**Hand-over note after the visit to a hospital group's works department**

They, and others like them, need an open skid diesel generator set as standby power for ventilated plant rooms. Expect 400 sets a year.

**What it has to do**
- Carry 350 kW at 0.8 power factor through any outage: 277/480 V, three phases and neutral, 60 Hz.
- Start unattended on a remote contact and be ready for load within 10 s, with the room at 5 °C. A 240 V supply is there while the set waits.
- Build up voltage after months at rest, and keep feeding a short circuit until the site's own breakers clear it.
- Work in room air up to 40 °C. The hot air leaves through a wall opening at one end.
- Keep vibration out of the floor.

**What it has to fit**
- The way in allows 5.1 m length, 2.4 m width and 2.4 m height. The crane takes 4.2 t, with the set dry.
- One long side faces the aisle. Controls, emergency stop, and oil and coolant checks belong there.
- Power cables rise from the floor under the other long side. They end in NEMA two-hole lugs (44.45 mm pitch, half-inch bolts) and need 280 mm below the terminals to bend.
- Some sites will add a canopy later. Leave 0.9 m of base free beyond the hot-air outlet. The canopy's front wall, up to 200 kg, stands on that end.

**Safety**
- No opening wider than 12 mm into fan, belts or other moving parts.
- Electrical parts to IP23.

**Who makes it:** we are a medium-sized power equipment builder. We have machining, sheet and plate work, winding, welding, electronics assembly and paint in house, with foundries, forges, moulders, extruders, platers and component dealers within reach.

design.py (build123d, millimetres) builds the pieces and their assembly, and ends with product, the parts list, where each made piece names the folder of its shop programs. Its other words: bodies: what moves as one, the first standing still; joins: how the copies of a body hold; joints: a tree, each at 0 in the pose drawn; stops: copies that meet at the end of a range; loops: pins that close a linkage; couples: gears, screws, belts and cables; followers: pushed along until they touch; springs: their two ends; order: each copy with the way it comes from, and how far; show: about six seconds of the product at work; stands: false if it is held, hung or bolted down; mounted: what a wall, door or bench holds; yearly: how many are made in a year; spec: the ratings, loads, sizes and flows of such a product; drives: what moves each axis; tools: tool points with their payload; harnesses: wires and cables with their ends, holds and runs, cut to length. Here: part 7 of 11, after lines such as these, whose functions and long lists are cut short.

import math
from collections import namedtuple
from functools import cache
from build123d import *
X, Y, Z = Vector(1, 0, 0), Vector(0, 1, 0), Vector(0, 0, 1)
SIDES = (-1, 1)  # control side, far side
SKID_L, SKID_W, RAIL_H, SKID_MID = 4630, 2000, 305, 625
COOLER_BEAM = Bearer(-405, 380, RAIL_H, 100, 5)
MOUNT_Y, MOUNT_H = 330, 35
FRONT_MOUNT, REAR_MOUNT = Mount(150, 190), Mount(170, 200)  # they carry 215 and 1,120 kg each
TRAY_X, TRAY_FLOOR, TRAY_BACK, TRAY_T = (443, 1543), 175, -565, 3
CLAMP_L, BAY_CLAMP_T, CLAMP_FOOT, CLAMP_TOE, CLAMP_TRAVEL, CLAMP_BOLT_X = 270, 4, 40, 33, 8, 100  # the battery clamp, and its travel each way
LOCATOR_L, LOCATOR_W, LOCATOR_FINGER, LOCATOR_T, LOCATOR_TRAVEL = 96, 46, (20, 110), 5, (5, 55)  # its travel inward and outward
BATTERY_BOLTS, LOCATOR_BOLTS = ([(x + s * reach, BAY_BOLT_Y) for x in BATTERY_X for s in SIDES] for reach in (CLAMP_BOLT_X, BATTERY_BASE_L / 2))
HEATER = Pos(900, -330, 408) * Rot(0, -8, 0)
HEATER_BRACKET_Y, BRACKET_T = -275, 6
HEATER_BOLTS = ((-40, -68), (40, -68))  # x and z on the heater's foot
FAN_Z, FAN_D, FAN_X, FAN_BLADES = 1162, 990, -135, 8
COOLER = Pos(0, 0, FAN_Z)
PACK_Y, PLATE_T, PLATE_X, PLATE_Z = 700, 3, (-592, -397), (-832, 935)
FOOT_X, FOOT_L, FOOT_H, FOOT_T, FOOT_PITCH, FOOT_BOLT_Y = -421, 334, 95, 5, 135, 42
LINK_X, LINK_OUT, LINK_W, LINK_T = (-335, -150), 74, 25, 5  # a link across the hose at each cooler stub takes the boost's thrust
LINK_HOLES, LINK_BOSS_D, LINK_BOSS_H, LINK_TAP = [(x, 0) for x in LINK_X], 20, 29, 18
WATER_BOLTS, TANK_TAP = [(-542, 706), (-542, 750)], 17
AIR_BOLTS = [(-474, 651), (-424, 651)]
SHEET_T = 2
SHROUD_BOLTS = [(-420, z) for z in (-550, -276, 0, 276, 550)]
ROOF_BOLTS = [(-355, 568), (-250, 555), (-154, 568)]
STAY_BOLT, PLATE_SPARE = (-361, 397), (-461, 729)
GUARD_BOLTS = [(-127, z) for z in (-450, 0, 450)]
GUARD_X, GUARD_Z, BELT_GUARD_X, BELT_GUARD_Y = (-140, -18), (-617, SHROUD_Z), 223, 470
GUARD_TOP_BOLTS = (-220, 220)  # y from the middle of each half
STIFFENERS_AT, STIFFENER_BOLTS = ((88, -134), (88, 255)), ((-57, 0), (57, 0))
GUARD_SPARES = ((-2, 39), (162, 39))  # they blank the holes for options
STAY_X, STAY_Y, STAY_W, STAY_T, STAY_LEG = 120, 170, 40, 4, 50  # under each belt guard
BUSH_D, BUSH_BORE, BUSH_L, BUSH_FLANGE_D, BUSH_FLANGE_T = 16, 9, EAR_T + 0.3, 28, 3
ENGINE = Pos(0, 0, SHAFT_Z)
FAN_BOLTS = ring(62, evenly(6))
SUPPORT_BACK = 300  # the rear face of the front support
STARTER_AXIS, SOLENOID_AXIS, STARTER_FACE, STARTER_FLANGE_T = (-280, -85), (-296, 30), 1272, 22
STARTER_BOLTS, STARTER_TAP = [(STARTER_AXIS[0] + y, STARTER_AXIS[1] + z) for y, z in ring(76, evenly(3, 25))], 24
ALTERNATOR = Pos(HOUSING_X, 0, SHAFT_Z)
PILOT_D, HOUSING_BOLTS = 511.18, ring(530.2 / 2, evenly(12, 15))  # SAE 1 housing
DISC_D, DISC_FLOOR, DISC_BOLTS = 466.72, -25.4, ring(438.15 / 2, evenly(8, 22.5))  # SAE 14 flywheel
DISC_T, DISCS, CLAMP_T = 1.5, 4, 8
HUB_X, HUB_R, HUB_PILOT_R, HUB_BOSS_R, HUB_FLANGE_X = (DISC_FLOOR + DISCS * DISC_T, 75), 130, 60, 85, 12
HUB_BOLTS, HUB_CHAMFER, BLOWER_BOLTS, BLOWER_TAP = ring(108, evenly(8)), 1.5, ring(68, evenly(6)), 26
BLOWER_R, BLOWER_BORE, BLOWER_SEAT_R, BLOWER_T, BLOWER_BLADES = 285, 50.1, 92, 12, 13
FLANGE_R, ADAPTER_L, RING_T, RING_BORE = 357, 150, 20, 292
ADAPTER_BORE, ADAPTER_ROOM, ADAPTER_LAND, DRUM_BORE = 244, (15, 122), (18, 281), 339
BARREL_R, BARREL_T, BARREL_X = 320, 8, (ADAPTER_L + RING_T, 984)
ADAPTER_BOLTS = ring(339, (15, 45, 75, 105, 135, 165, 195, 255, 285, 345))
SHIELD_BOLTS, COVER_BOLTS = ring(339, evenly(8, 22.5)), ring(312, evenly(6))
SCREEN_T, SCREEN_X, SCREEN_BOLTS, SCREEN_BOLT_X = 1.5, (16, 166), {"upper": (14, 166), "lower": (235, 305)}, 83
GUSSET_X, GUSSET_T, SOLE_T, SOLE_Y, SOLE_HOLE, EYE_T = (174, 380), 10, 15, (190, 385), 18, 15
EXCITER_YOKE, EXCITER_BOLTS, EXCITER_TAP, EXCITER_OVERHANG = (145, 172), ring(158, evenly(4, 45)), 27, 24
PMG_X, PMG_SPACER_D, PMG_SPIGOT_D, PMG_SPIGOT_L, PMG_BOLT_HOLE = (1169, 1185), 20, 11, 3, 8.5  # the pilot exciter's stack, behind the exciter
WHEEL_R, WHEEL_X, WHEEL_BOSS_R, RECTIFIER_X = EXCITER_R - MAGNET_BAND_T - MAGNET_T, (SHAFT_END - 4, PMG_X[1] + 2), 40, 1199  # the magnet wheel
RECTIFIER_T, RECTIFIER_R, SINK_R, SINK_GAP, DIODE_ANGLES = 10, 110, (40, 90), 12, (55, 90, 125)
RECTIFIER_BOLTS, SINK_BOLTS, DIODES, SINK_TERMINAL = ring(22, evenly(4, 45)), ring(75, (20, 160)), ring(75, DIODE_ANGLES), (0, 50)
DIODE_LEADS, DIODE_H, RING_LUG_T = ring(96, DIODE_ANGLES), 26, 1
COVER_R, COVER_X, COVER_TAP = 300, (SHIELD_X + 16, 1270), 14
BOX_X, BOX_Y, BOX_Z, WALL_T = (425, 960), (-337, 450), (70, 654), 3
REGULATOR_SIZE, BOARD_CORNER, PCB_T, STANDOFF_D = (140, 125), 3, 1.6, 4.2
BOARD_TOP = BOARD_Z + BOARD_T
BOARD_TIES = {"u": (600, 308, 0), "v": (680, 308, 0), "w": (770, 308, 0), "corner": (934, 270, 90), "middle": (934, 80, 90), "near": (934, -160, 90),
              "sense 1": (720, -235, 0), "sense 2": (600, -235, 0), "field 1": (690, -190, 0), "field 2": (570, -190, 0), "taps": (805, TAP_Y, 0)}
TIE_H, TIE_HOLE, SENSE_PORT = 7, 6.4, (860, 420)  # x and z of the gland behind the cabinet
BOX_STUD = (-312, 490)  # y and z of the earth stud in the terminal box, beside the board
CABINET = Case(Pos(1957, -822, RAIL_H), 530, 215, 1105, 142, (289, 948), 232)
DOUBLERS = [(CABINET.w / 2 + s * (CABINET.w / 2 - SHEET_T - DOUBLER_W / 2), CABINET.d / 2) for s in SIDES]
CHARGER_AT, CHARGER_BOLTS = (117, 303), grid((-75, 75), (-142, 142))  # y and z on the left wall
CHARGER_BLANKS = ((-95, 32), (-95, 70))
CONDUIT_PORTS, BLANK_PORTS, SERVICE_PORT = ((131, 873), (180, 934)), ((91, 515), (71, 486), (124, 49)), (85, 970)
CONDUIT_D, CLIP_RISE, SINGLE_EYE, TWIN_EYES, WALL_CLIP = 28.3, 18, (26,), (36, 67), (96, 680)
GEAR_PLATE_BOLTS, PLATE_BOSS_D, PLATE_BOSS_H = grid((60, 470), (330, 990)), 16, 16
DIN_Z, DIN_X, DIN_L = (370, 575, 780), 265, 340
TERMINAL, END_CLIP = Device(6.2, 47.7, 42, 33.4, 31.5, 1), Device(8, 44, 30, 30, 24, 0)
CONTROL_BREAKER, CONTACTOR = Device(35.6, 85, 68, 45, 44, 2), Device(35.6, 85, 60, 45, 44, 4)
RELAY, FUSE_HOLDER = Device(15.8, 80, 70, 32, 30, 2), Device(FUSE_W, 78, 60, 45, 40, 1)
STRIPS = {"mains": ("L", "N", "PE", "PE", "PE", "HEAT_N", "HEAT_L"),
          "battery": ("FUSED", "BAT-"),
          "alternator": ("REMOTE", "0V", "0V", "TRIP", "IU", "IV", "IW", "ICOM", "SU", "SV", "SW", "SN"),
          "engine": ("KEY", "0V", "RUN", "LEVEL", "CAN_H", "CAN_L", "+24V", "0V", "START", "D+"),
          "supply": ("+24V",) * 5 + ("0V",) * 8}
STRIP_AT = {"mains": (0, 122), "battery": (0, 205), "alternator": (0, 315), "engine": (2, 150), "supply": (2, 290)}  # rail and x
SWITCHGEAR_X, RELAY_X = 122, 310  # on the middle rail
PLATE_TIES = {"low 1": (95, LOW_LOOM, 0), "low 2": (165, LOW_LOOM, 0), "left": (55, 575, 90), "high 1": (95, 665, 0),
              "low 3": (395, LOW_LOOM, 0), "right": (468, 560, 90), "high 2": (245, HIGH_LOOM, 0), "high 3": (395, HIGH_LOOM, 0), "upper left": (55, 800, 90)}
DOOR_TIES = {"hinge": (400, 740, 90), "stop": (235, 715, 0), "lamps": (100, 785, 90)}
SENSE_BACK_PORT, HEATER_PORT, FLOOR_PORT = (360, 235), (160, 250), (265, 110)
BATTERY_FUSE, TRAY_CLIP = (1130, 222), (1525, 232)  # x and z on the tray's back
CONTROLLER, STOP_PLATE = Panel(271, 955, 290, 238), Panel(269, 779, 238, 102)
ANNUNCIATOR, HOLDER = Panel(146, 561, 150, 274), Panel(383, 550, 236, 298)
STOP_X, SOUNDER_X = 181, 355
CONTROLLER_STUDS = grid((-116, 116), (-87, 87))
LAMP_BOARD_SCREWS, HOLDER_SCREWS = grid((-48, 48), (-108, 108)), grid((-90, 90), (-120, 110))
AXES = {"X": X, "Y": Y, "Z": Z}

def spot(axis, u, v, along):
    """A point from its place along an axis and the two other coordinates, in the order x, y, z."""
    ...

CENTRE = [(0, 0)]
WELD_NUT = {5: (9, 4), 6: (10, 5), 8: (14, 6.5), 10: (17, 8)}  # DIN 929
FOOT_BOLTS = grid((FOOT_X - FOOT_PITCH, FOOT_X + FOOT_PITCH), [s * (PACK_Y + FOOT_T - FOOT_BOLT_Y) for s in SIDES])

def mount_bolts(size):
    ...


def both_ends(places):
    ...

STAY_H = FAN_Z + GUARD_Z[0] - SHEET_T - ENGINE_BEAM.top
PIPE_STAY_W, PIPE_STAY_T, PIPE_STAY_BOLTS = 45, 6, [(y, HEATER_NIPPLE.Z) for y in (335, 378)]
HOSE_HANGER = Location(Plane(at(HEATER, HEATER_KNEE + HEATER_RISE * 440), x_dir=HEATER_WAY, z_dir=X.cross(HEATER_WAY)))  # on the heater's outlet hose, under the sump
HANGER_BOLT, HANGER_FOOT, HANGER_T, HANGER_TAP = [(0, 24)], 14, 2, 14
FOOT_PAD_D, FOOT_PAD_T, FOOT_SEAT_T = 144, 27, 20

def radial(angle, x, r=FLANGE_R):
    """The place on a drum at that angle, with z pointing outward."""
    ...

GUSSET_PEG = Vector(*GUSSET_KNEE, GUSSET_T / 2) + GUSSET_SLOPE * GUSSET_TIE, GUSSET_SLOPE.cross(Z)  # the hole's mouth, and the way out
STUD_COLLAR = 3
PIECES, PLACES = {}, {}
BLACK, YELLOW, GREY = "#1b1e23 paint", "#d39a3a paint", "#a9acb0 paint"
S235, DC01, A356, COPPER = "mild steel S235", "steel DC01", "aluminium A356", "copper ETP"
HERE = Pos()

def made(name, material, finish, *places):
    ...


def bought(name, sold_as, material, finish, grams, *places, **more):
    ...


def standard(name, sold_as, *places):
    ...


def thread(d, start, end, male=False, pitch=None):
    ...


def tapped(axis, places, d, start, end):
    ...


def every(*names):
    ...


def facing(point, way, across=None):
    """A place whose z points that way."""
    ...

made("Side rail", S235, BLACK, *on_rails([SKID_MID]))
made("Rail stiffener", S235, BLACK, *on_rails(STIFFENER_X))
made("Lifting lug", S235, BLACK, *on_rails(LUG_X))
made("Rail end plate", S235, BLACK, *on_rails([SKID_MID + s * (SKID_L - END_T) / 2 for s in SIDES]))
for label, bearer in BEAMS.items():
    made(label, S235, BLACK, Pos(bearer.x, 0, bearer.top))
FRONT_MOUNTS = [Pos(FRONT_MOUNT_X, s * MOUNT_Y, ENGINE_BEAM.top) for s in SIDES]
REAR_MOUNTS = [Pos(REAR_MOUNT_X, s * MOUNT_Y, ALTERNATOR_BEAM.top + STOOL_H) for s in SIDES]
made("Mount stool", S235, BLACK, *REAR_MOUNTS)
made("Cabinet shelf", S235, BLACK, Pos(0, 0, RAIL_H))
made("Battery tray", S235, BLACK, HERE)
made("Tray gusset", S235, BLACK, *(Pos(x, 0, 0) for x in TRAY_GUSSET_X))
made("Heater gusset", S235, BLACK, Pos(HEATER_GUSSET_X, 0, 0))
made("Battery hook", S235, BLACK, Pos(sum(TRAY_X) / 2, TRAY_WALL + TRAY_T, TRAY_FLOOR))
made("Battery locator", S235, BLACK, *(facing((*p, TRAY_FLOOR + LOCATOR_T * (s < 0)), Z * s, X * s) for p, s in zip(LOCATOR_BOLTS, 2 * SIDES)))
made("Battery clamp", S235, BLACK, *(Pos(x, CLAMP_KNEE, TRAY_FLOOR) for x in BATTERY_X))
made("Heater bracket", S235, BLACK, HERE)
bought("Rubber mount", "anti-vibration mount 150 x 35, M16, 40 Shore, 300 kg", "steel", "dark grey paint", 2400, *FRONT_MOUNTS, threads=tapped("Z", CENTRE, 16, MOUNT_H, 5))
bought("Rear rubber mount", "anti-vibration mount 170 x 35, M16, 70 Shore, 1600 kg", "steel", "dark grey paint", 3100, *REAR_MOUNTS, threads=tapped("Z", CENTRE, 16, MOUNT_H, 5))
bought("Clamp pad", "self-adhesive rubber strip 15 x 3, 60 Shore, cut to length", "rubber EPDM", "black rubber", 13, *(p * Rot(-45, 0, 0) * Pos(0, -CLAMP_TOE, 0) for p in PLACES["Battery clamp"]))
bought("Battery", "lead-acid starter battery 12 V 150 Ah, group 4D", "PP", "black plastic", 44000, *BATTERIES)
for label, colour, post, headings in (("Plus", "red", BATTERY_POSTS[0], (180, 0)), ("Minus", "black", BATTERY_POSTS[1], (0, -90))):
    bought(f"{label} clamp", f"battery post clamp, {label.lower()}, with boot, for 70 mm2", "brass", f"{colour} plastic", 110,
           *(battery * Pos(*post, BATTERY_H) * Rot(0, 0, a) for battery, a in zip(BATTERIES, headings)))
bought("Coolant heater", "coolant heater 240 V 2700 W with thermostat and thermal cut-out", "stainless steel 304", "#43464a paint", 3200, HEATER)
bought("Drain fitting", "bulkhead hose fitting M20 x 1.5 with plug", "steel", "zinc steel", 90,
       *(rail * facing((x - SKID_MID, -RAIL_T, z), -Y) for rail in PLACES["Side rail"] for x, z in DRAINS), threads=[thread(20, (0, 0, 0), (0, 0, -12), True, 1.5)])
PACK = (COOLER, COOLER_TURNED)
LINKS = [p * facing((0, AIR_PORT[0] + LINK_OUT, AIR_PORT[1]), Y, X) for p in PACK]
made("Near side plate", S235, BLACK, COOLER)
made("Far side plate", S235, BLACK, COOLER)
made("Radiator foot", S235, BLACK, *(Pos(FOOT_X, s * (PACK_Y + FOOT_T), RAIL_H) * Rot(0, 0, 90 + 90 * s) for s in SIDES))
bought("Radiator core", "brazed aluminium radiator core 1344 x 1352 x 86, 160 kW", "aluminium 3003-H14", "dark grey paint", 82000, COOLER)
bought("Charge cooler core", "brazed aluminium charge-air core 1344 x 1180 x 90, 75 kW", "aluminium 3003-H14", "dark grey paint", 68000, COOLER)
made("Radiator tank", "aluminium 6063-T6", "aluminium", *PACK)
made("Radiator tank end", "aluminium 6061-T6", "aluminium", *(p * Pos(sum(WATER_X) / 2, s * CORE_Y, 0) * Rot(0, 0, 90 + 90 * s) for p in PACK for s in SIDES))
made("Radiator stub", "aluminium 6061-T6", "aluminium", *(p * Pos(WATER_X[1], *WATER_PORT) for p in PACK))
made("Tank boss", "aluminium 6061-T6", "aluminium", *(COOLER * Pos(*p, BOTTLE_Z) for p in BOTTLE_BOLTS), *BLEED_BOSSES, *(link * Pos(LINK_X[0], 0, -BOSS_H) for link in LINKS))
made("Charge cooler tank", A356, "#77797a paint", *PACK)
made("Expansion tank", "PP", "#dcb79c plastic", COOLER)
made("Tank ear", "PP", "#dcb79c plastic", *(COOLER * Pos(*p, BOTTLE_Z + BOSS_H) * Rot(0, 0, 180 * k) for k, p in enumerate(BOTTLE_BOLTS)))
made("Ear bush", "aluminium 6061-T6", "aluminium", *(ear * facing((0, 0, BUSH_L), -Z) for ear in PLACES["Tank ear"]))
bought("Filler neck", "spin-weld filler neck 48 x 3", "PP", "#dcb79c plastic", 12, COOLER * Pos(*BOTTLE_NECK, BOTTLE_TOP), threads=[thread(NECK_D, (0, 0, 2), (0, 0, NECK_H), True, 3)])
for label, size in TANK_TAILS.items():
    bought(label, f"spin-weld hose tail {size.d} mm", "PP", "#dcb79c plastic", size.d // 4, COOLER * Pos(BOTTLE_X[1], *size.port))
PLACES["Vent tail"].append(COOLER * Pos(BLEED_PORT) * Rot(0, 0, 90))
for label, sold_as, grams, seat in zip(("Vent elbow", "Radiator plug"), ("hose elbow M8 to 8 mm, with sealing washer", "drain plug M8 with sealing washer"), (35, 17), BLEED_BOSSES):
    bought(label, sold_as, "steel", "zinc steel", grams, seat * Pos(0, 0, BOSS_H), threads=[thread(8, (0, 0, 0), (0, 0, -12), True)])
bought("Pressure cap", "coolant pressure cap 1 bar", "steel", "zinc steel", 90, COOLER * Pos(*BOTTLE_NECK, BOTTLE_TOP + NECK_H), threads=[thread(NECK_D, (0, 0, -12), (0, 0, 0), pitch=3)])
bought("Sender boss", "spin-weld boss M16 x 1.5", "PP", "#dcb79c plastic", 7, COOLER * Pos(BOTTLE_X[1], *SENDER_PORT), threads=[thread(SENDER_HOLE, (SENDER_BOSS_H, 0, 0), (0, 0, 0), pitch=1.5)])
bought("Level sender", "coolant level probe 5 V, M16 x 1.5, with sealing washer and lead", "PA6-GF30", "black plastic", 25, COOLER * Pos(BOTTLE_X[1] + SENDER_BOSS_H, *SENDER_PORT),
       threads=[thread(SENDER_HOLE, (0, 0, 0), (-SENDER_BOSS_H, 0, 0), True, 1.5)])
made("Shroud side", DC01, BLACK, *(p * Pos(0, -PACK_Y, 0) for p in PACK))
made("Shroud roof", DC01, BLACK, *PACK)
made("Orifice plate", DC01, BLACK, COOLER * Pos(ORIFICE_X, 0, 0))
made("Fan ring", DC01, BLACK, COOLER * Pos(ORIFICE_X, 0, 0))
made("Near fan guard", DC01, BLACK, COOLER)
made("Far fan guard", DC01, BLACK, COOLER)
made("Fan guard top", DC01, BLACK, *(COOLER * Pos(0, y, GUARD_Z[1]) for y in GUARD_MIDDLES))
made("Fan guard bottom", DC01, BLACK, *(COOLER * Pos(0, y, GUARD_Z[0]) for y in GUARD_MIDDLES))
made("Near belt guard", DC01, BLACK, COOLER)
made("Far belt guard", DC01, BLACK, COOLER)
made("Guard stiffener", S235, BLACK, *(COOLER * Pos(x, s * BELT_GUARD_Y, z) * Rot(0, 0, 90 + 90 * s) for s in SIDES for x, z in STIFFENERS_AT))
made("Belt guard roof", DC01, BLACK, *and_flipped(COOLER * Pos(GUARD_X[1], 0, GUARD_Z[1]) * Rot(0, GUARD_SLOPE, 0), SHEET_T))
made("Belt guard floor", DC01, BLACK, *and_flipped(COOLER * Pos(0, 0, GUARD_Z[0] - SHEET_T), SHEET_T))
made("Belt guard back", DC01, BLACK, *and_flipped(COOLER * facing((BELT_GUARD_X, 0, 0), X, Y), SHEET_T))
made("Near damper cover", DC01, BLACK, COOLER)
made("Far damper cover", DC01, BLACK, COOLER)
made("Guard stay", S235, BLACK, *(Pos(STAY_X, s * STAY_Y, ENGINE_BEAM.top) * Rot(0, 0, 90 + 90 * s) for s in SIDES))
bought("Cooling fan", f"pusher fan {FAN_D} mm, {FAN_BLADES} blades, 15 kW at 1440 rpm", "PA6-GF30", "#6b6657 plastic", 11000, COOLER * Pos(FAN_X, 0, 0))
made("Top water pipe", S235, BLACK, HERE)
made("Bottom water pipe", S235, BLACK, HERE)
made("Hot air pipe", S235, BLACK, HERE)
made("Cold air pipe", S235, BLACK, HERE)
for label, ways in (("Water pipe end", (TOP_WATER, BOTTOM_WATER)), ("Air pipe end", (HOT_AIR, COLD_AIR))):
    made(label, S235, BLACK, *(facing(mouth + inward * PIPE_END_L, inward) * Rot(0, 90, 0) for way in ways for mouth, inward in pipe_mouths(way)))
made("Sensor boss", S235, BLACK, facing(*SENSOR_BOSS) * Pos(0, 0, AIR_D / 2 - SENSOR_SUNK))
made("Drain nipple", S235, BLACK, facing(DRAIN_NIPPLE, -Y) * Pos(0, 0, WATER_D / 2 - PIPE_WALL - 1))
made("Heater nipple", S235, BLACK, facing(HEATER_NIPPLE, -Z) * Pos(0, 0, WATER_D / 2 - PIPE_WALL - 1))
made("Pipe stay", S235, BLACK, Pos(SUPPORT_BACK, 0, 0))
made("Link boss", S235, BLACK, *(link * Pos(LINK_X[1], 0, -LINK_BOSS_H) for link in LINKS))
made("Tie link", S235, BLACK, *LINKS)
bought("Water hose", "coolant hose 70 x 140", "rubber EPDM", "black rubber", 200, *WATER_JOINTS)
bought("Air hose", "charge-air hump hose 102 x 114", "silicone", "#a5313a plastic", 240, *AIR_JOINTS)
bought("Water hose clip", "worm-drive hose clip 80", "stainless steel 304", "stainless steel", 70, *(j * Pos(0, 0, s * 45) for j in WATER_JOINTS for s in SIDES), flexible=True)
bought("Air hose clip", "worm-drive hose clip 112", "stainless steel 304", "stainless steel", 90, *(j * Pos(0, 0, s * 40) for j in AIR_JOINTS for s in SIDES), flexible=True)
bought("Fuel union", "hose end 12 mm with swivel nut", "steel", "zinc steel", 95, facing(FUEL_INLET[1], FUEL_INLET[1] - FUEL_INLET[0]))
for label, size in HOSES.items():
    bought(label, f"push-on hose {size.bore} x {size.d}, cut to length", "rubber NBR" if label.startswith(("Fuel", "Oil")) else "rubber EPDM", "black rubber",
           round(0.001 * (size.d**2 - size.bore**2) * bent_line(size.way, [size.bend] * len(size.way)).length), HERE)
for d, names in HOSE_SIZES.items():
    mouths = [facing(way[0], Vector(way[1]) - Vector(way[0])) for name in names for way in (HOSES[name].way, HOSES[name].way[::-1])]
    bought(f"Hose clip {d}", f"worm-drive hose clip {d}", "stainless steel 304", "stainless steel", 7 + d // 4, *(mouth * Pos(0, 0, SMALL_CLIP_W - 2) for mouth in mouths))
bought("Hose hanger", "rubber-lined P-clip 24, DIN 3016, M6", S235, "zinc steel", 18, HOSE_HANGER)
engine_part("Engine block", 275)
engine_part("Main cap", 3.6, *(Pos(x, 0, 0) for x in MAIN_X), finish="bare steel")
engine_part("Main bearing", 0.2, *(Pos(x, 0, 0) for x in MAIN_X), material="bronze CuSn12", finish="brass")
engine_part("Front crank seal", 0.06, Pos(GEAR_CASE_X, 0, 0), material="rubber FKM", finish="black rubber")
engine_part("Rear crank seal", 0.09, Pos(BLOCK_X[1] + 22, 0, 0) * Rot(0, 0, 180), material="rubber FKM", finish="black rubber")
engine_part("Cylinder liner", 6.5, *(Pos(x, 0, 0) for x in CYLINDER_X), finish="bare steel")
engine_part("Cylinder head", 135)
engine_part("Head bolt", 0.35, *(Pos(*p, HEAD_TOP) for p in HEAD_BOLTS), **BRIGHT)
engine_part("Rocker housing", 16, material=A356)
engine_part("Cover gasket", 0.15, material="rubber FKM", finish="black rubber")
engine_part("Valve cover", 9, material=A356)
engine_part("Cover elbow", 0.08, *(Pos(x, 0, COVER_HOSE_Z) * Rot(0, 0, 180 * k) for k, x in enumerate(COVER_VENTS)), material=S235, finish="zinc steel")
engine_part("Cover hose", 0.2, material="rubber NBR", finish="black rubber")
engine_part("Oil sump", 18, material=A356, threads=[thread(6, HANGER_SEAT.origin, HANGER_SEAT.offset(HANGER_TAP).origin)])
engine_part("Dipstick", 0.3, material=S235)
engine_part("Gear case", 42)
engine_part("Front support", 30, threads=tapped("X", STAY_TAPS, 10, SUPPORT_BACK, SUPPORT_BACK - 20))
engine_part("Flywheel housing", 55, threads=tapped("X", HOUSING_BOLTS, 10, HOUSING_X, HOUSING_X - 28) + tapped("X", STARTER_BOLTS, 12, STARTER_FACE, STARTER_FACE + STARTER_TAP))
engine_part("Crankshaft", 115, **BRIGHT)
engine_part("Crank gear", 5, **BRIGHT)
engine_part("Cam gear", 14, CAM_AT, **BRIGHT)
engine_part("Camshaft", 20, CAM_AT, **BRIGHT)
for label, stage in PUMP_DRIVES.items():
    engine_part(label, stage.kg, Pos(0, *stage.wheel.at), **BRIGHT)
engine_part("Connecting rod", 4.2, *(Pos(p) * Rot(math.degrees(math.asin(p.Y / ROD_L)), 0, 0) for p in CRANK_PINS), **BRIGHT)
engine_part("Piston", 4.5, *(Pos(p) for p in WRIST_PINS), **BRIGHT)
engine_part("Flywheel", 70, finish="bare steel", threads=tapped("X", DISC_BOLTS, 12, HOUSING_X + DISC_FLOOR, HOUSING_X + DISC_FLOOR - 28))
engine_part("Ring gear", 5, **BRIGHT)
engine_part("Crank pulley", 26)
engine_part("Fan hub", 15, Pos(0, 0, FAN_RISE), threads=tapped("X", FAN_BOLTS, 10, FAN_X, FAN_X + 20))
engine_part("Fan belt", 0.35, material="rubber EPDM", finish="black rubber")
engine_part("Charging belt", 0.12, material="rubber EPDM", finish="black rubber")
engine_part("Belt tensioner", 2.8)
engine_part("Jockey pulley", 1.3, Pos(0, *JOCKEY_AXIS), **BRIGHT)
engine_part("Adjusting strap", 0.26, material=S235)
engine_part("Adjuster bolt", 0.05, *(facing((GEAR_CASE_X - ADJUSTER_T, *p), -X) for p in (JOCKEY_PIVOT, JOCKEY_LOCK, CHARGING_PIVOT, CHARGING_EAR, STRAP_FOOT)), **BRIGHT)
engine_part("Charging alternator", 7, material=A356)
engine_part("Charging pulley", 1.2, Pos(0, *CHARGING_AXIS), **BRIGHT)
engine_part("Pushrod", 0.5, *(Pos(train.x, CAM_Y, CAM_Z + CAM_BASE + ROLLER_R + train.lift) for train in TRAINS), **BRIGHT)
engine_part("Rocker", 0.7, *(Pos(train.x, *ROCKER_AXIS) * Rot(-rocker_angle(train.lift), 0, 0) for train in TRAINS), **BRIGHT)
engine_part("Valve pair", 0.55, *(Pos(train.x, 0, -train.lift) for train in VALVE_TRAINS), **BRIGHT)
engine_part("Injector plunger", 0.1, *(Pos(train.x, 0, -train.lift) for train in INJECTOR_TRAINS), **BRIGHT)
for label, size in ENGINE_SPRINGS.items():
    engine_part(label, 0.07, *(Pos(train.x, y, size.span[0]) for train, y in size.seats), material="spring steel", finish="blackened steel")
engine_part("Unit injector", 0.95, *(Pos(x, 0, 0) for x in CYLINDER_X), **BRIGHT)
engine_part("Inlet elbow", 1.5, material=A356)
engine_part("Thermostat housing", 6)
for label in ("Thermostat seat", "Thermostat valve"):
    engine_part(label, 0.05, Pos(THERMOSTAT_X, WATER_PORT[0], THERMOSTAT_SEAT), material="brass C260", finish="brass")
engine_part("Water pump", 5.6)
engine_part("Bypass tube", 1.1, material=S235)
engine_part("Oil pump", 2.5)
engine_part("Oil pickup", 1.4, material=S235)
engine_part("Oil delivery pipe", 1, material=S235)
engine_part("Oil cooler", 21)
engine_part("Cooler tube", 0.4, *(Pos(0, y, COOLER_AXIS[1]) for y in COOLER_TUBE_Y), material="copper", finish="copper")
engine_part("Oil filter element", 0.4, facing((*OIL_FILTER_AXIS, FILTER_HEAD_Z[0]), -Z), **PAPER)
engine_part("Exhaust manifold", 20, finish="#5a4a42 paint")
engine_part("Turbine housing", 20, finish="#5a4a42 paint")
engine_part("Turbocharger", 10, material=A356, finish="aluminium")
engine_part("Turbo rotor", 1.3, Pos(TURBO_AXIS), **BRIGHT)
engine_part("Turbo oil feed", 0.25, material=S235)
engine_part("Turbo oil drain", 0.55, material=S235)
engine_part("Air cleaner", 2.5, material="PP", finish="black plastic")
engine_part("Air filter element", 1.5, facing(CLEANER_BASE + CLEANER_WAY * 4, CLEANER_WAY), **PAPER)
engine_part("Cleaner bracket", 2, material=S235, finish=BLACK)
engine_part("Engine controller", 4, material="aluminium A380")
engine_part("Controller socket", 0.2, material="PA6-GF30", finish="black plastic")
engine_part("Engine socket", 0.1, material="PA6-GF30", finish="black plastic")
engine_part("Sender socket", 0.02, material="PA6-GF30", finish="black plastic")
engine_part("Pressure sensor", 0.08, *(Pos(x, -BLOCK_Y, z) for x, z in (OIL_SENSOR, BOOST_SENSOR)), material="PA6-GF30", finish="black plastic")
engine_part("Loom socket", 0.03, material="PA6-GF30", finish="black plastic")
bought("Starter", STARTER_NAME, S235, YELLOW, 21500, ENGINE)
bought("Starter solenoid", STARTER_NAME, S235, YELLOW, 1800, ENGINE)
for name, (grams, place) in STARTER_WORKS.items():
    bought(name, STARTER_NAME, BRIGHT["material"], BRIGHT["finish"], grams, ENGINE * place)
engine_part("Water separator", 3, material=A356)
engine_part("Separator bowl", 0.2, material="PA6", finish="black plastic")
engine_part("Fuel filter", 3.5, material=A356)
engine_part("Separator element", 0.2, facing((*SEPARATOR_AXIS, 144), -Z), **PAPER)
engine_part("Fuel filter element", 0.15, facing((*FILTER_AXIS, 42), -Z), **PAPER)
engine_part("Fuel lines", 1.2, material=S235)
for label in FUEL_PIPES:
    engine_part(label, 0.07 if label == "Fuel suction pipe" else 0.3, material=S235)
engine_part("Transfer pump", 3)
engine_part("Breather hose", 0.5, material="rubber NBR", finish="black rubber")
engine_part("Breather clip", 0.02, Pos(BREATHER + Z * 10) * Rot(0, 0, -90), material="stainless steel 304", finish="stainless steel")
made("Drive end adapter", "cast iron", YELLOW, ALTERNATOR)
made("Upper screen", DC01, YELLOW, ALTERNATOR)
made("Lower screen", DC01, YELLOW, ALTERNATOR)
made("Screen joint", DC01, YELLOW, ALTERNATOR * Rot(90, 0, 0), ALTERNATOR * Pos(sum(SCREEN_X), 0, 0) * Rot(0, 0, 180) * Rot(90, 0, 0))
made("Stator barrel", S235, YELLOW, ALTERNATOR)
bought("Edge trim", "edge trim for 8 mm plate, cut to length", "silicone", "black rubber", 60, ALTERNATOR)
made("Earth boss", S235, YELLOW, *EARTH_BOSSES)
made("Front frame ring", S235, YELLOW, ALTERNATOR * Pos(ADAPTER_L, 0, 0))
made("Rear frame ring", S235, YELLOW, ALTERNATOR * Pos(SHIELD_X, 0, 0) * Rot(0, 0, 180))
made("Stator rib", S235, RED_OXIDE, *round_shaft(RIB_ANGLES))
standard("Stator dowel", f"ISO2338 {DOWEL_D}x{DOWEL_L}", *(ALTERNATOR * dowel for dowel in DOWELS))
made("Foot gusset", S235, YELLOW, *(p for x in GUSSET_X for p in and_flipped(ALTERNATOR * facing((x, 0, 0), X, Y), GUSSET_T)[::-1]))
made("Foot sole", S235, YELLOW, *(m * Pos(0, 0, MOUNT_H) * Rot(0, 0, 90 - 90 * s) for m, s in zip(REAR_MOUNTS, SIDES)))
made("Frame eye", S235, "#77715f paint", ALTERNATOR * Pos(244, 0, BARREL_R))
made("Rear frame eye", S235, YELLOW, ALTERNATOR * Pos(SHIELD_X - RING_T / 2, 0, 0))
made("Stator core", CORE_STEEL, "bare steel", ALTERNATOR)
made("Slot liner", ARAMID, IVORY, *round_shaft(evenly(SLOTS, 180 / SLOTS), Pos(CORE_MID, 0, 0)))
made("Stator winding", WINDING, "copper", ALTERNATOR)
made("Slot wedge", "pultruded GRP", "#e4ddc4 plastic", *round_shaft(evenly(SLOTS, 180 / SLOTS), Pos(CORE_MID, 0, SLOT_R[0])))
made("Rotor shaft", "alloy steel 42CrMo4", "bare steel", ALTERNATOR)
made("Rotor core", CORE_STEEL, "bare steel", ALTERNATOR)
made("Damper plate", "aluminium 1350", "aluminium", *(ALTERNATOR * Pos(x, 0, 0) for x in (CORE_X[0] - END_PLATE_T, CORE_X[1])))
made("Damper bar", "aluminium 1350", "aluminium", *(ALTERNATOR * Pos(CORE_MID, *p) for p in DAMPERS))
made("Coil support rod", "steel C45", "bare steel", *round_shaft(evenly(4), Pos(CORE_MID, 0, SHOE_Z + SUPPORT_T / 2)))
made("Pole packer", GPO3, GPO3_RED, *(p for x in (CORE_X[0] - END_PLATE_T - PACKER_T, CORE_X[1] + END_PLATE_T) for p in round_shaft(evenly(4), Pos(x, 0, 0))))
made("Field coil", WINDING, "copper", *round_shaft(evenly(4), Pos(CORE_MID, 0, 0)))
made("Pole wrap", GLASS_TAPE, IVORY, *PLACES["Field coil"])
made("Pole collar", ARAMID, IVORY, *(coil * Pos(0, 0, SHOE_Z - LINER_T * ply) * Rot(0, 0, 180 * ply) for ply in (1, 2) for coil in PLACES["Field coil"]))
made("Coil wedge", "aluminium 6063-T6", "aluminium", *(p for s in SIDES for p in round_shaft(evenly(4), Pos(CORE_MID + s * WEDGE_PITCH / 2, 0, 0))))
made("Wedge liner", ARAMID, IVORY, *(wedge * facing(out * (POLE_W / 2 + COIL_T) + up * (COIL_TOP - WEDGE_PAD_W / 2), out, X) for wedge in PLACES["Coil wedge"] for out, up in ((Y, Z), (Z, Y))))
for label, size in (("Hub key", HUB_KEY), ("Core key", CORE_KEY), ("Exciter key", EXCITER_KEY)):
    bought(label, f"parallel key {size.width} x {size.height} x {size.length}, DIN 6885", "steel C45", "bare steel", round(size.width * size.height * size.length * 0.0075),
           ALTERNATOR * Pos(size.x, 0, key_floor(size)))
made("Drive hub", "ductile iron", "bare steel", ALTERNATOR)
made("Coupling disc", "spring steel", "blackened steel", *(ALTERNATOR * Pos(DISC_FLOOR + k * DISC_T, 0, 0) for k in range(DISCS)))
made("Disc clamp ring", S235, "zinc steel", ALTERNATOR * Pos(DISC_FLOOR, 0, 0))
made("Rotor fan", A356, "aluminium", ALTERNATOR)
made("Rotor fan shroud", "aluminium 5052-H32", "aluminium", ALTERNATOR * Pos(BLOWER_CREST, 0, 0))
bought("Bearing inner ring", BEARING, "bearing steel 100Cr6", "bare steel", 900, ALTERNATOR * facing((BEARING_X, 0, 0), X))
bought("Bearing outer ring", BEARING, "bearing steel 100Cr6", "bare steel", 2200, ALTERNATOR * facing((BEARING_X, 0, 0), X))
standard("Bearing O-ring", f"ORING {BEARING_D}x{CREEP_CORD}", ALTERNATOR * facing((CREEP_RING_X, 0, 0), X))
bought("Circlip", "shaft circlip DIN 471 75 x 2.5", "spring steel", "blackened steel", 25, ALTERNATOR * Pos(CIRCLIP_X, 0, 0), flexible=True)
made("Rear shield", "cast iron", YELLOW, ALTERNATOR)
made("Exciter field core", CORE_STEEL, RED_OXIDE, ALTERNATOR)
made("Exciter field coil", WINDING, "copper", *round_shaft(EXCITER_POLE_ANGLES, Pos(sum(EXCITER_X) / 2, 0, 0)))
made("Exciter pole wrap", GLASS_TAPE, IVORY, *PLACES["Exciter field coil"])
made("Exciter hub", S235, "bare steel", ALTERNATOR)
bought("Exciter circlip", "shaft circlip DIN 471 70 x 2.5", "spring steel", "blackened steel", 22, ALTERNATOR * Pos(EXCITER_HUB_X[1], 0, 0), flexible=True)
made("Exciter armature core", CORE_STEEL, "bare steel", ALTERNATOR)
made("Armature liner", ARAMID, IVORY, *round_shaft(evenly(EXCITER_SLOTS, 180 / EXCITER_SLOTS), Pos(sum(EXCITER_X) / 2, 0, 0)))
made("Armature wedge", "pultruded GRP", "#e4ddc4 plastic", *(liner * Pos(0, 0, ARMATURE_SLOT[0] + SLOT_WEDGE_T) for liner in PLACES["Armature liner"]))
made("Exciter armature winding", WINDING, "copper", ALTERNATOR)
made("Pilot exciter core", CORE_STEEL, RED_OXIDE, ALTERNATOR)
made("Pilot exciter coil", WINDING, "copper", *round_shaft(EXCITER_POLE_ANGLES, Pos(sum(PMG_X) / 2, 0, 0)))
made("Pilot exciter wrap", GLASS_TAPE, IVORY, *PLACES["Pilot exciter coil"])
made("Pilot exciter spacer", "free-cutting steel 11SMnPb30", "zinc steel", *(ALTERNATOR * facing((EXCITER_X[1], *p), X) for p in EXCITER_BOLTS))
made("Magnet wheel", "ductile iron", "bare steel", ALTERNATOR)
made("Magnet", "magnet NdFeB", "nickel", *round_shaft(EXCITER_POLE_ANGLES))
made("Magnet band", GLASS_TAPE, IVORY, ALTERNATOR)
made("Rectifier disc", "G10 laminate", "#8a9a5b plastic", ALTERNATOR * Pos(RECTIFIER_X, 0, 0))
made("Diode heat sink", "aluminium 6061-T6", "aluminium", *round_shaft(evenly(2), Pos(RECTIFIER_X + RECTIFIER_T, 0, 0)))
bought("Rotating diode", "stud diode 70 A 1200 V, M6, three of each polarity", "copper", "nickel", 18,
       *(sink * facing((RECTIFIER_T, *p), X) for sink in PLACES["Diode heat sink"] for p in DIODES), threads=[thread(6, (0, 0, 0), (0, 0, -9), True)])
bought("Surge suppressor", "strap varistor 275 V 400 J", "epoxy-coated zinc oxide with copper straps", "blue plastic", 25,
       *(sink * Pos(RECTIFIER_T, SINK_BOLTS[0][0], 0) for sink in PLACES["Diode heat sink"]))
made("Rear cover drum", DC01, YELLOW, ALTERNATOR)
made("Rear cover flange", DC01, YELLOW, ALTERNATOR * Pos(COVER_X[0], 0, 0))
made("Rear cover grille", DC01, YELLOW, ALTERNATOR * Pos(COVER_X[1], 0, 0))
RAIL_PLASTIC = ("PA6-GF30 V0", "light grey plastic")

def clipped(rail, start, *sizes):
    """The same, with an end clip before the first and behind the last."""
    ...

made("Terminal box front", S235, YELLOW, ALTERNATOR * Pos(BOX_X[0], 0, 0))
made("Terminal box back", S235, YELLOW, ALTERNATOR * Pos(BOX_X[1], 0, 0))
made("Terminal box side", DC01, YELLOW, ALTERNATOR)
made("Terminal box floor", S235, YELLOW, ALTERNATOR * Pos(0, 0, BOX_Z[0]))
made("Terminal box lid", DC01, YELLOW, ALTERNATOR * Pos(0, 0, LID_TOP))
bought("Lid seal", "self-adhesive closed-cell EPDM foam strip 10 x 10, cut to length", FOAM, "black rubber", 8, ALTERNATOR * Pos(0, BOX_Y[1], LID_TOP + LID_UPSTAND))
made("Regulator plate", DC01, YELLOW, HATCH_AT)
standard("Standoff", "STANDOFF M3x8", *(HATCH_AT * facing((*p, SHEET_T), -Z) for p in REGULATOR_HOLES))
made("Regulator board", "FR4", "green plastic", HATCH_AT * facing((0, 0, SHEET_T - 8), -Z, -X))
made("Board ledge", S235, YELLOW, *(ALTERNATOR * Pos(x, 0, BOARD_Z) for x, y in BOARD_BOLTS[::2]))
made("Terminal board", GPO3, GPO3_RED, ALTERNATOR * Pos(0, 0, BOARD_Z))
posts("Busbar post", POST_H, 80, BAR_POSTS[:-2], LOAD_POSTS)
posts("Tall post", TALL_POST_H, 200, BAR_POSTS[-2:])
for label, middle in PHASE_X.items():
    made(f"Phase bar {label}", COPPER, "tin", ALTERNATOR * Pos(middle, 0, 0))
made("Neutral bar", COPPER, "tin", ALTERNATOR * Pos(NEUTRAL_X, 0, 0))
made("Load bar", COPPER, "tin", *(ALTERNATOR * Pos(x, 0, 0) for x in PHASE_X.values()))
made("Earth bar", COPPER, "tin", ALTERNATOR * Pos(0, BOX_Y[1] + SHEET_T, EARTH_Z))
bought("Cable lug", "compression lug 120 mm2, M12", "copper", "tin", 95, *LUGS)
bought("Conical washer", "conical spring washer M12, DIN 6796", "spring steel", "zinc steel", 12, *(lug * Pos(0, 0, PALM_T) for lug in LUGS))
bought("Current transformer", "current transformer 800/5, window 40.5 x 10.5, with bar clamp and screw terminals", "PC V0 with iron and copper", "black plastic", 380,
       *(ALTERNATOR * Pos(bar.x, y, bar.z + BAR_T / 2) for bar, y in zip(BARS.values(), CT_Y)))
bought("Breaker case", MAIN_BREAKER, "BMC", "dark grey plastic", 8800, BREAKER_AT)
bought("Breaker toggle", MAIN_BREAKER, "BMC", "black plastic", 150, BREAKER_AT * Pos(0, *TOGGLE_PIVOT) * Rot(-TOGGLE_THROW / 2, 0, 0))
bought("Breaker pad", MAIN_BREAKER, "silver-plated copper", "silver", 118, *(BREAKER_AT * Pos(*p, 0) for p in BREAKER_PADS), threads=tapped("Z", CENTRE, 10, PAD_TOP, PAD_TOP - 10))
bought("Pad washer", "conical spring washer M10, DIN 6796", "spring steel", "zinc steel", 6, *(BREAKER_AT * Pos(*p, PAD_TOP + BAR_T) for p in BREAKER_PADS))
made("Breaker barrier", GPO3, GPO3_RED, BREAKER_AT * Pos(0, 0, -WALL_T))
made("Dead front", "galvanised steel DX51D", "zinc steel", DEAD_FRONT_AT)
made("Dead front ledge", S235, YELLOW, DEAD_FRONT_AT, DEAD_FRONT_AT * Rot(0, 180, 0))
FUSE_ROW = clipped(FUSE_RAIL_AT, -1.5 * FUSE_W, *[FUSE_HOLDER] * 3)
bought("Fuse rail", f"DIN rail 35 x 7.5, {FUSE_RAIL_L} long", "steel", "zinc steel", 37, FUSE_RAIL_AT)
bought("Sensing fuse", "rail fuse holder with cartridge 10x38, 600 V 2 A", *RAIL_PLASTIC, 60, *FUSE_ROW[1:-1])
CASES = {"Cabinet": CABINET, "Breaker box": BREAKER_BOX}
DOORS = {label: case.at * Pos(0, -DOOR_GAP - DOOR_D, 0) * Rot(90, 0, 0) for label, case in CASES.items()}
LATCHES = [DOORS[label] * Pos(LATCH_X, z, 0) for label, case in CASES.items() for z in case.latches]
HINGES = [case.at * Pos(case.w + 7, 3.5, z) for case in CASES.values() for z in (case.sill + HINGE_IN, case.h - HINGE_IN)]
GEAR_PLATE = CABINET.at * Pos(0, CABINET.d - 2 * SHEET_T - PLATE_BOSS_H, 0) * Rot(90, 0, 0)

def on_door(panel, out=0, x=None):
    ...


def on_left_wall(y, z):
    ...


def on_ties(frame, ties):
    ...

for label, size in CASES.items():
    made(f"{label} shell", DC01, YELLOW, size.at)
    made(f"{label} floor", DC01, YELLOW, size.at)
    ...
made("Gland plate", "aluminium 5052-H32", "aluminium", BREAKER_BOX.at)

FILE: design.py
made("Cabinet doubler", S235, YELLOW, *(CABINET.at * Pos(*p, SHEET_T) for p in DOUBLERS))
HINGE, LATCH, STOP = "weld-on lift-off flag hinge 12 x 64", "keyed quarter-turn latch 22 mm, grip 30", "emergency stop with guard collar, for a 22 mm hole, twist release, 2 NC"
STOP_AT, SOUNDER_AT = on_door(STOP_PLATE, SHEET_T, STOP_X), on_door(STOP_PLATE, SHEET_T, SOUNDER_X)
BARREL_22 = [thread(22, (0, 0, 0), (0, 0, -13), True, 1.5)]
GLANDS = [*(on_left_wall(*p) for p in CONDUIT_PORTS), *(CABINET.at * facing((x, CABINET.d, z), Y) for x, z in (HEATER_PORT, SENSE_BACK_PORT)),
          CABINET.at * facing((*FLOOR_PORT, 0), -Z), ALTERNATOR * facing((SENSE_PORT[0], BOX_Y[0] - SHEET_T, SENSE_PORT[1]), -Y)]
bought("Hinge pin half", HINGE, S235, YELLOW, 55, *HINGES)
bought("Hinge socket half", HINGE, S235, YELLOW, 35, *HINGES)
bought("Latch housing", LATCH, "zinc", "black paint", 45, *LATCHES, threads=[thread(22, (0, 0, 0), (0, 0, -28), True, 1.5)])
bought("Latch plug", LATCH, "zinc", "black paint", 35, *LATCHES)
bought("Latch cam", LATCH, "steel", "zinc steel", 32, *LATCHES)
bought("Panel nut", "panel nut M22 x 1.5", "steel", "zinc steel", 12, *(p for p in (*LATCHES, STOP_AT, SOUNDER_AT)), threads=[thread(22, (0, 0, -2), (0, 0, -8), pitch=1.5)])
made("Controller plate", DC01, BLACK, on_door(CONTROLLER))
bought("Set controller", "generator set controller with display and keypad, 24 V 10 W", "PC V0", "#2c2d35 plastic", 1300, on_door(CONTROLLER, SHEET_T), threads=tapped("Z", CONTROLLER_STUDS, 4, 0, 10))
made("Stop plate", DC01, BLACK, on_door(STOP_PLATE))
bought("Stop button body", STOP, "PA6", "yellow plastic", 24, STOP_AT, threads=BARREL_22)
bought("Stop button head", STOP, "PA6", "red plastic", 14, STOP_AT)
bought("Stop button contacts", STOP, "PA6", "grey plastic", 28, STOP_AT)
bought("Sounder", "panel sounder 22 mm, 24 V 0.5 W", "PA6", "grey plastic", 30, SOUNDER_AT, threads=[thread(22, (0, 0, 0), (0, 0, -42), True, 1.5)])
made("Annunciator bezel", "PC", "black plastic", on_door(ANNUNCIATOR))
made("Annunciator board", "FR4", "green plastic", on_door(ANNUNCIATOR, -PCB_T))
bought("Document holder", "weatherproof document case 236 x 298", "PP", "#2c2d35 plastic", 450, on_door(HOLDER), threads=tapped("Z", HOLDER_SCREWS, 4, 0, 10))
bought("Battery charger", "battery charger 240 V to 24 V 10 A, 300 W", "aluminium 5052-H32", GREY, 9500, on_left_wall(*CHARGER_AT))
bought("Service socket", "9-pin service socket on its plate, with cap", "PA6", "black plastic", 80, on_left_wall(*SERVICE_PORT))
bought("Conduit gland", "conduit gland M32 x 1.5", "PA6", "black plastic", 25, *GLANDS, threads=[thread(32, (0, 0, 0), (0, 0, -12), True, 1.5)])
bought("Gland nut", "gland lock nut M32 x 1.5", "PA6", "black plastic", 5, *GLANDS, threads=[thread(32, (0, 0, -2), (0, 0, -8), pitch=1.5)])

WALL_CLIP_AT, SCREEN_CLIP_AT = on_left_wall(*WALL_CLIP) * Rot(0, 0, 90), ALTERNATOR * radial(SCREEN_BOLTS["upper"][1], SCREEN_BOLT_X, FLANGE_R + SCREEN_T)
TRAY_CLIP_AT = facing((TRAY_CLIP[0], TRAY_BACK - TRAY_T, TRAY_CLIP[1]), -Y, X)
bought("Conduit clip", "hinged clip for one 28 mm conduit, M6", "PA6", "black plastic", 8, WALL_CLIP_AT, TRAY_CLIP_AT)
bought("Twin conduit clip", "hinged clip for two 28 mm conduits, M6", "PA6", "black plastic", 14, SCREEN_CLIP_AT)
bought("Blanking plug", "blind grommet 25", "rubber EPDM", "black rubber", 5, *(on_left_wall(*p) for p in BLANK_PORTS),
       *(on_left_wall(*CHARGER_AT) * facing((96, *p), X) for p in CHARGER_BLANKS))
made("Gear plate boss", S235, YELLOW, *(GEAR_PLATE * Pos(*p, -SHEET_T - PLATE_BOSS_H) for p in GEAR_PLATE_BOLTS))
made("Gear plate", "galvanised steel DX51D", "zinc steel", GEAR_PLATE)
RAILS = [GEAR_PLATE * Pos(0, z, 0) for z in DIN_Z]
ROWS = {name: clipped(RAILS[rail], x, *[TERMINAL] * len(STRIPS[name])) for name, (rail, x) in STRIP_AT.items()}
ROWS["switchgear"] = clipped(RAILS[1], SWITCHGEAR_X, CONTROL_BREAKER, CONTACTOR, CONTROL_BREAKER)
ROWS["relays"] = clipped(RAILS[1], RELAY_X, *[RELAY] * 3)
bought("DIN rail", f"DIN rail 35 x 7.5, {DIN_L} long", "steel", "zinc steel", 115, *(rail * Pos(DIN_X, 0, 0) for rail in RAILS))
bought("Mains breaker", "circuit breaker 2-pole C16 400 V", *RAIL_PLASTIC, 135, ROWS["switchgear"][1])
bought("Heater contactor", "modular contactor 25 A, 2 NC, coil 24 V DC", *RAIL_PLASTIC, 210, ROWS["switchgear"][2])
bought("Control breaker", "circuit breaker 2-pole C10, 60 V DC", *RAIL_PLASTIC, 135, ROWS["switchgear"][3])
bought("Interface relay", "plug-in relay on its rail socket, coil 24 V with diode, contact 16 A", *RAIL_PLASTIC, 65, *ROWS["relays"][1:-1])
bought("Rail terminal", "rail terminal 4 mm2 32 A", *RAIL_PLASTIC, 9, *(p for name in STRIPS for p in ROWS[name][1:-1]))
bought("Rail end clip", "DIN rail end clip 8 mm", "PA6", "grey plastic", 10, *(row[k] for row in (*ROWS.values(), FUSE_ROW) for k in (0, -1)))
BRIDGES = {"Earth bridge": ("mains", "PE"), "Return bridge": ("alternator", "0V"), "Plus bridge": ("supply", "+24V"), "Minus bridge": ("supply", "0V")}
BRIDGE_POLES = {name: STRIPS[strip].count(net) for name, (strip, net) in BRIDGES.items()}
for label, (row, joined_net) in BRIDGES.items():
    bought(label, f"plug-in terminal bridge, {BRIDGE_POLES[label]} poles at 6.2, 32 A", "copper", "red plastic", BRIDGE_POLES[label], ROWS[row][1 + STRIPS[row].index(joined_net)])
FOOT_TIE = {"foot": PLACES["Foot gusset"][2] * facing(*GUSSET_PEG, Z)}
TIE_MOUNTS = on_ties(ALTERNATOR * Pos(0, 0, BOARD_TOP), BOARD_TIES) | on_ties(GEAR_PLATE, PLATE_TIES) | FOOT_TIE
TIE_PADS = {name: place * Rot(180, 0, 0) for name, place in on_ties(DOORS["Cabinet"] * Pos(0, 0, -SHEET_T), DOOR_TIES).items()}
bought("Tie mount", "fir-tree clip for a cable tie, 6.4 hole", "PA6", "black plastic", 1, *TIE_MOUNTS.values())
TIE_COPIES = dict(zip(TIE_MOUNTS, every("Tie mount")))
MOUNTS_ON = {piece: [TIE_COPIES[name] for name in ties] for piece, ties in (("Terminal board-1", BOARD_TIES), ("Gear plate-1", PLATE_TIES), ("Foot gusset-3", FOOT_TIE))}
bought("Tie pad", "self-adhesive cable tie mount 25 x 25", "PA6", "black plastic", 2, *TIE_PADS.values())
bought("Charger bush", "open grommet 25", "rubber EPDM", "black rubber", 3, CABINET.at * facing((SHEET_T, *CHARGER_AT), X))
# on the hinge wall and the door of each case, one for the site's earth, and one in the terminal box for the cabinet's earth core
EARTH_STUDS = [p for label, case in CASES.items() for p in (case.at * facing((case.w - SHEET_T, 70, case.strap), -X), DOORS[label] * facing((case.w - 70, case.strap + 240, -SHEET_T), -Z))]
EARTH_STUDS += [CABINET.at * facing((SHEET_T, 160, 560), X), ALTERNATOR * facing((BOX_X[1] - WALL_T, *BOX_STUD), -X)]
bought("Earth stud", "earthing weld stud M6 x 12 with collar", S235, "copper", 6, *EARTH_STUDS, threads=[thread(6, (0, 0, STUD_COLLAR), (0, 0, 15), True)])
BATTERY_FUSE_AT = facing((BATTERY_FUSE[0], TRAY_BACK, BATTERY_FUSE[1]), Y, -X)
bought("Battery fuse", "sealed blade fuse holder with leads, fuse 32 V 15 A", "PA6", "black plastic", 30, BATTERY_FUSE_AT)

# ---------------------------------------------------------------- screws and weld nuts
Bolting = namedtuple("Bolting", "screws nuts length")
BOLTING, NUT_WELDS = {}, []


def heads(axis, places, face, side, *frames):
    """The places of screws whose heads lie on that face and point to that side of the axis."""
    return [frame * facing(spot(axis, *p, face), AXES[axis] * side) for frame in frames or [HERE] for p in places]


def more_of(name, places):
    """Adds copies of a piece, and gives each one's name with its place."""
    PLACES[name] += places
    return dict(zip(every(name)[-len(places):], places))


def bolt(label, d, length, places, nut_on=None, grip=0, kind="Flange bolt"):
    """One screwed joint. nut_on is the copy that carries weld nuts, grip behind the heads; without it the holes are tapped."""
    screw, nut, nuts = f"{kind} M{d}x{length}", f"Weld nut M{d}", {}
    if screw not in PIECES and kind == "Flange bolt":
        bought(screw, f"hex flange bolt M{d} x {length}, class 8.8, zinc plated, DIN 6921", "steel, class 8.8", "zinc steel", round(0.0062 * d * d * (length + 2.9 * d)),
               threads=[thread(d, (0, 0, 0), (0, 0, -length), True)])
    elif screw not in PIECES:
        standard(screw, f"{'ISO4762' if kind == 'Cap screw' else 'ISO7045'} M{d}x{length}")
    if nut_on:
        if nut not in PIECES:
            bought(nut, f"hexagon weld nut M{d}, DIN 929", S235, "bare steel", round(0.012 * d**3), threads=tapped("Z", CENTRE, d, 0, WELD_NUT[d][1]))
        nuts = more_of(nut, [p * facing((0, 0, -grip), -Z, X) for p in places])
        NUT_WELDS.extend([name, nut_on, "weld"] for name in nuts)
    BOLTING[label] = Bolting(more_of(screw, places), nuts, length)


def through_bolt(label, d, length, places, grip, kind="Flange bolt"):
    """A screwed joint with serrated flange nuts, grip behind the heads."""
    bolt(label, d, length, places, kind=kind)
    nut = f"Flange nut M{d}"
    if nut not in PIECES:
        bought(nut, f"hex flange nut M{d}, serrated, class 8, zinc plated, DIN 6923", "steel", "zinc steel", round(0.014 * d**3), threads=tapped("Z", CENTRE, d, 0, d))
    BOLTING[label].nuts.update(more_of(nut, [p * facing((0, 0, -grip), -Z, X) for p in places]))


bolt("mounts", 10, 16, heads("Z", mount_bolts(FRONT_MOUNT), 5, 1, *FRONT_MOUNTS) + heads("Z", mount_bolts(REAR_MOUNT), 5, 1, *REAR_MOUNTS))
bolt("engine feet", 16, 40, heads("Z", CENTRE, MOUNT_H + FOOT_SEAT_T, 1, *FRONT_MOUNTS))
bolt("alternator feet", 16, 40, heads("Z", CENTRE, MOUNT_H + SOLE_T, 1, *REAR_MOUNTS))
bolt("battery clamp", 8, 16, heads("Z", BATTERY_BOLTS, TRAY_FLOOR + BAY_CLAMP_T, 1), "Battery tray-1", BAY_CLAMP_T + TRAY_T)
bolt("battery locators", 8, 16, heads("Z", LOCATOR_BOLTS, TRAY_FLOOR + LOCATOR_T, 1), "Battery tray-1", LOCATOR_T + TRAY_T)
bolt("heater", 8, 12, heads("Y", HEATER_BOLTS, HEATER_BRACKET_Y - HEATER.position.Y - 4, -1, HEATER))
bolt("radiator feet", 10, 20, heads("Z", FOOT_BOLTS, RAIL_H + FOOT_T, 1), "Cooler beam-1", FOOT_T + COOLER_BEAM.t)
for k, (hand, s) in enumerate(zip(("Near", "Far"), SIDES)):
    bolt(f"{hand} tanks", 8, 16, heads("Y", both_ends(WATER_BOLTS + AIR_BOLTS), s * PACK_Y, s, COOLER))
    bolt(f"{hand} shroud", 8, 12, heads("Y", SHROUD_BOLTS, s * (PACK_Y + SHEET_T), s, COOLER), f"{hand} side plate-1", SHEET_T + PLATE_T)
    bolt(f"{hand} stay", 8, 12, heads("Y", [STAY_BOLT], -PACK_Y - SHEET_T, -1, PACK[k]), f"Shroud side-{k + 1}", SHEET_T)
    for n, up in ((1, 1), (2, -1)):
        bolt(f"{hand} roof {n}", 8, 12, heads("Y", [(x, up * z) for x, z in ROOF_BOLTS], s * (PACK_Y + SHEET_T), s, COOLER), f"Shroud roof-{n}", 2 * SHEET_T)
    bolt(f"{hand} guard", 8, 12, heads("Y", GUARD_BOLTS, s * (PACK_Y + 2 * SHEET_T), s, COOLER), f"Shroud side-{k + 1}", 2 * SHEET_T)
    through_bolt(f"{hand} spares", 6, 10, heads("Y", GUARD_SPARES, s * (BELT_GUARD_Y + SHEET_T), s, COOLER), SHEET_T)
    bolt(f"{hand} stiffener", 8, 12, heads("Y", STIFFENER_BOLTS, -SHEET_T, -1, *PLACES["Guard stiffener"][2 * k:2 * k + 2]))
    bolt(f"{hand} guard floor", 8, 16, heads("Z", CENTRE, STAY_H - STAY_T, -1, PLACES["Guard stay"][k]), f"Belt guard floor-{k + 1}", STAY_T + SHEET_T)
bolt("guard stays", 8, 12, heads("Z", CENTRE, STAY_T, 1, *PLACES["Guard stay"]))
bolt("guard tops", 8, 12, heads("Z", [(GUARD_BOLTS[0][0], y) for y in GUARD_TOP_BOLTS], SHEET_T, 1, *PLACES["Fan guard top"]), "Shroud roof-1", 2 * SHEET_T)
bolt("expansion tank", 8, 30, heads("Z", CENTRE, -BUSH_FLANGE_T, -1, *PLACES["Ear bush"]))
bolt("pipe stay", 10, 20, heads("X", PIPE_STAY_BOLTS, SUPPORT_BACK + PIPE_STAY_T, 1))
bolt("tie links", 8, 20, heads("Z", LINK_HOLES, LINK_T, 1, *LINKS))
bolt("hose hanger", 6, 12, heads("Z", HANGER_BOLT, HANGER_FOOT - HANGER_T, -1, HOSE_HANGER))
bolt("cooling fan", 10, 20, heads("X", FAN_BOLTS, FAN_X - 6, -1, COOLER))
bolt("starter", 12, 40, heads("X", STARTER_BOLTS, STARTER_FACE - STARTER_FLANGE_T, -1, ENGINE))
bolt("housing", 10, 35, heads("X", HOUSING_BOLTS, ADAPTER_LAND[0], 1, ALTERNATOR))
bolt("discs", 12, 25, heads("X", DISC_BOLTS, HUB_X[0], 1, ALTERNATOR))
bolt("hub", 16, 40, heads("X", HUB_BOLTS, DISC_FLOOR - CLAMP_T, -1, ALTERNATOR))
bolt("rotor fan", 10, 30, heads("X", BLOWER_BOLTS, HUB_X[1] + BLOWER_T, 1, ALTERNATOR))
bolt("adapter", 10, 35, heads("X", ADAPTER_BOLTS, BARREL_X[0], 1, ALTERNATOR))
bolt("screens", 6, 12, [ALTERNATOR * radial(a, SCREEN_BOLT_X, FLANGE_R + SCREEN_T) for a in (SCREEN_BOLTS["upper"][0], *SCREEN_BOLTS["lower"])])
bolt("screen clip", 6, 16, heads("Z", CENTRE, 3, 1, SCREEN_CLIP_AT))
through_bolt("wall clip", 6, 16, heads("Z", CENTRE, 3, 1, WALL_CLIP_AT), 3 + SHEET_T)
bolt("shield", 10, 35, heads("X", SHIELD_BOLTS, COVER_X[0], 1, ALTERNATOR))
bolt("exciter", 8, 130, heads("X", EXCITER_BOLTS, PMG_X[1], 1, ALTERNATOR))
bolt("rectifier", 8, 60, heads("X", RECTIFIER_BOLTS, RECTIFIER_X + RECTIFIER_T, 1, ALTERNATOR))
through_bolt("heat sinks", 6, 30, heads("X", SINK_BOLTS, RECTIFIER_T + RING_LUG_T, 1, *PLACES["Diode heat sink"]), 2 * RECTIFIER_T + RING_LUG_T)
bolt("field leads", 6, 10, heads("X", [SINK_TERMINAL], RECTIFIER_T + RING_LUG_T, 1, *PLACES["Diode heat sink"]))
bolt("rear cover", 6, 12, heads("X", COVER_BOLTS, COVER_X[0] + WALL_T, 1, ALTERNATOR))
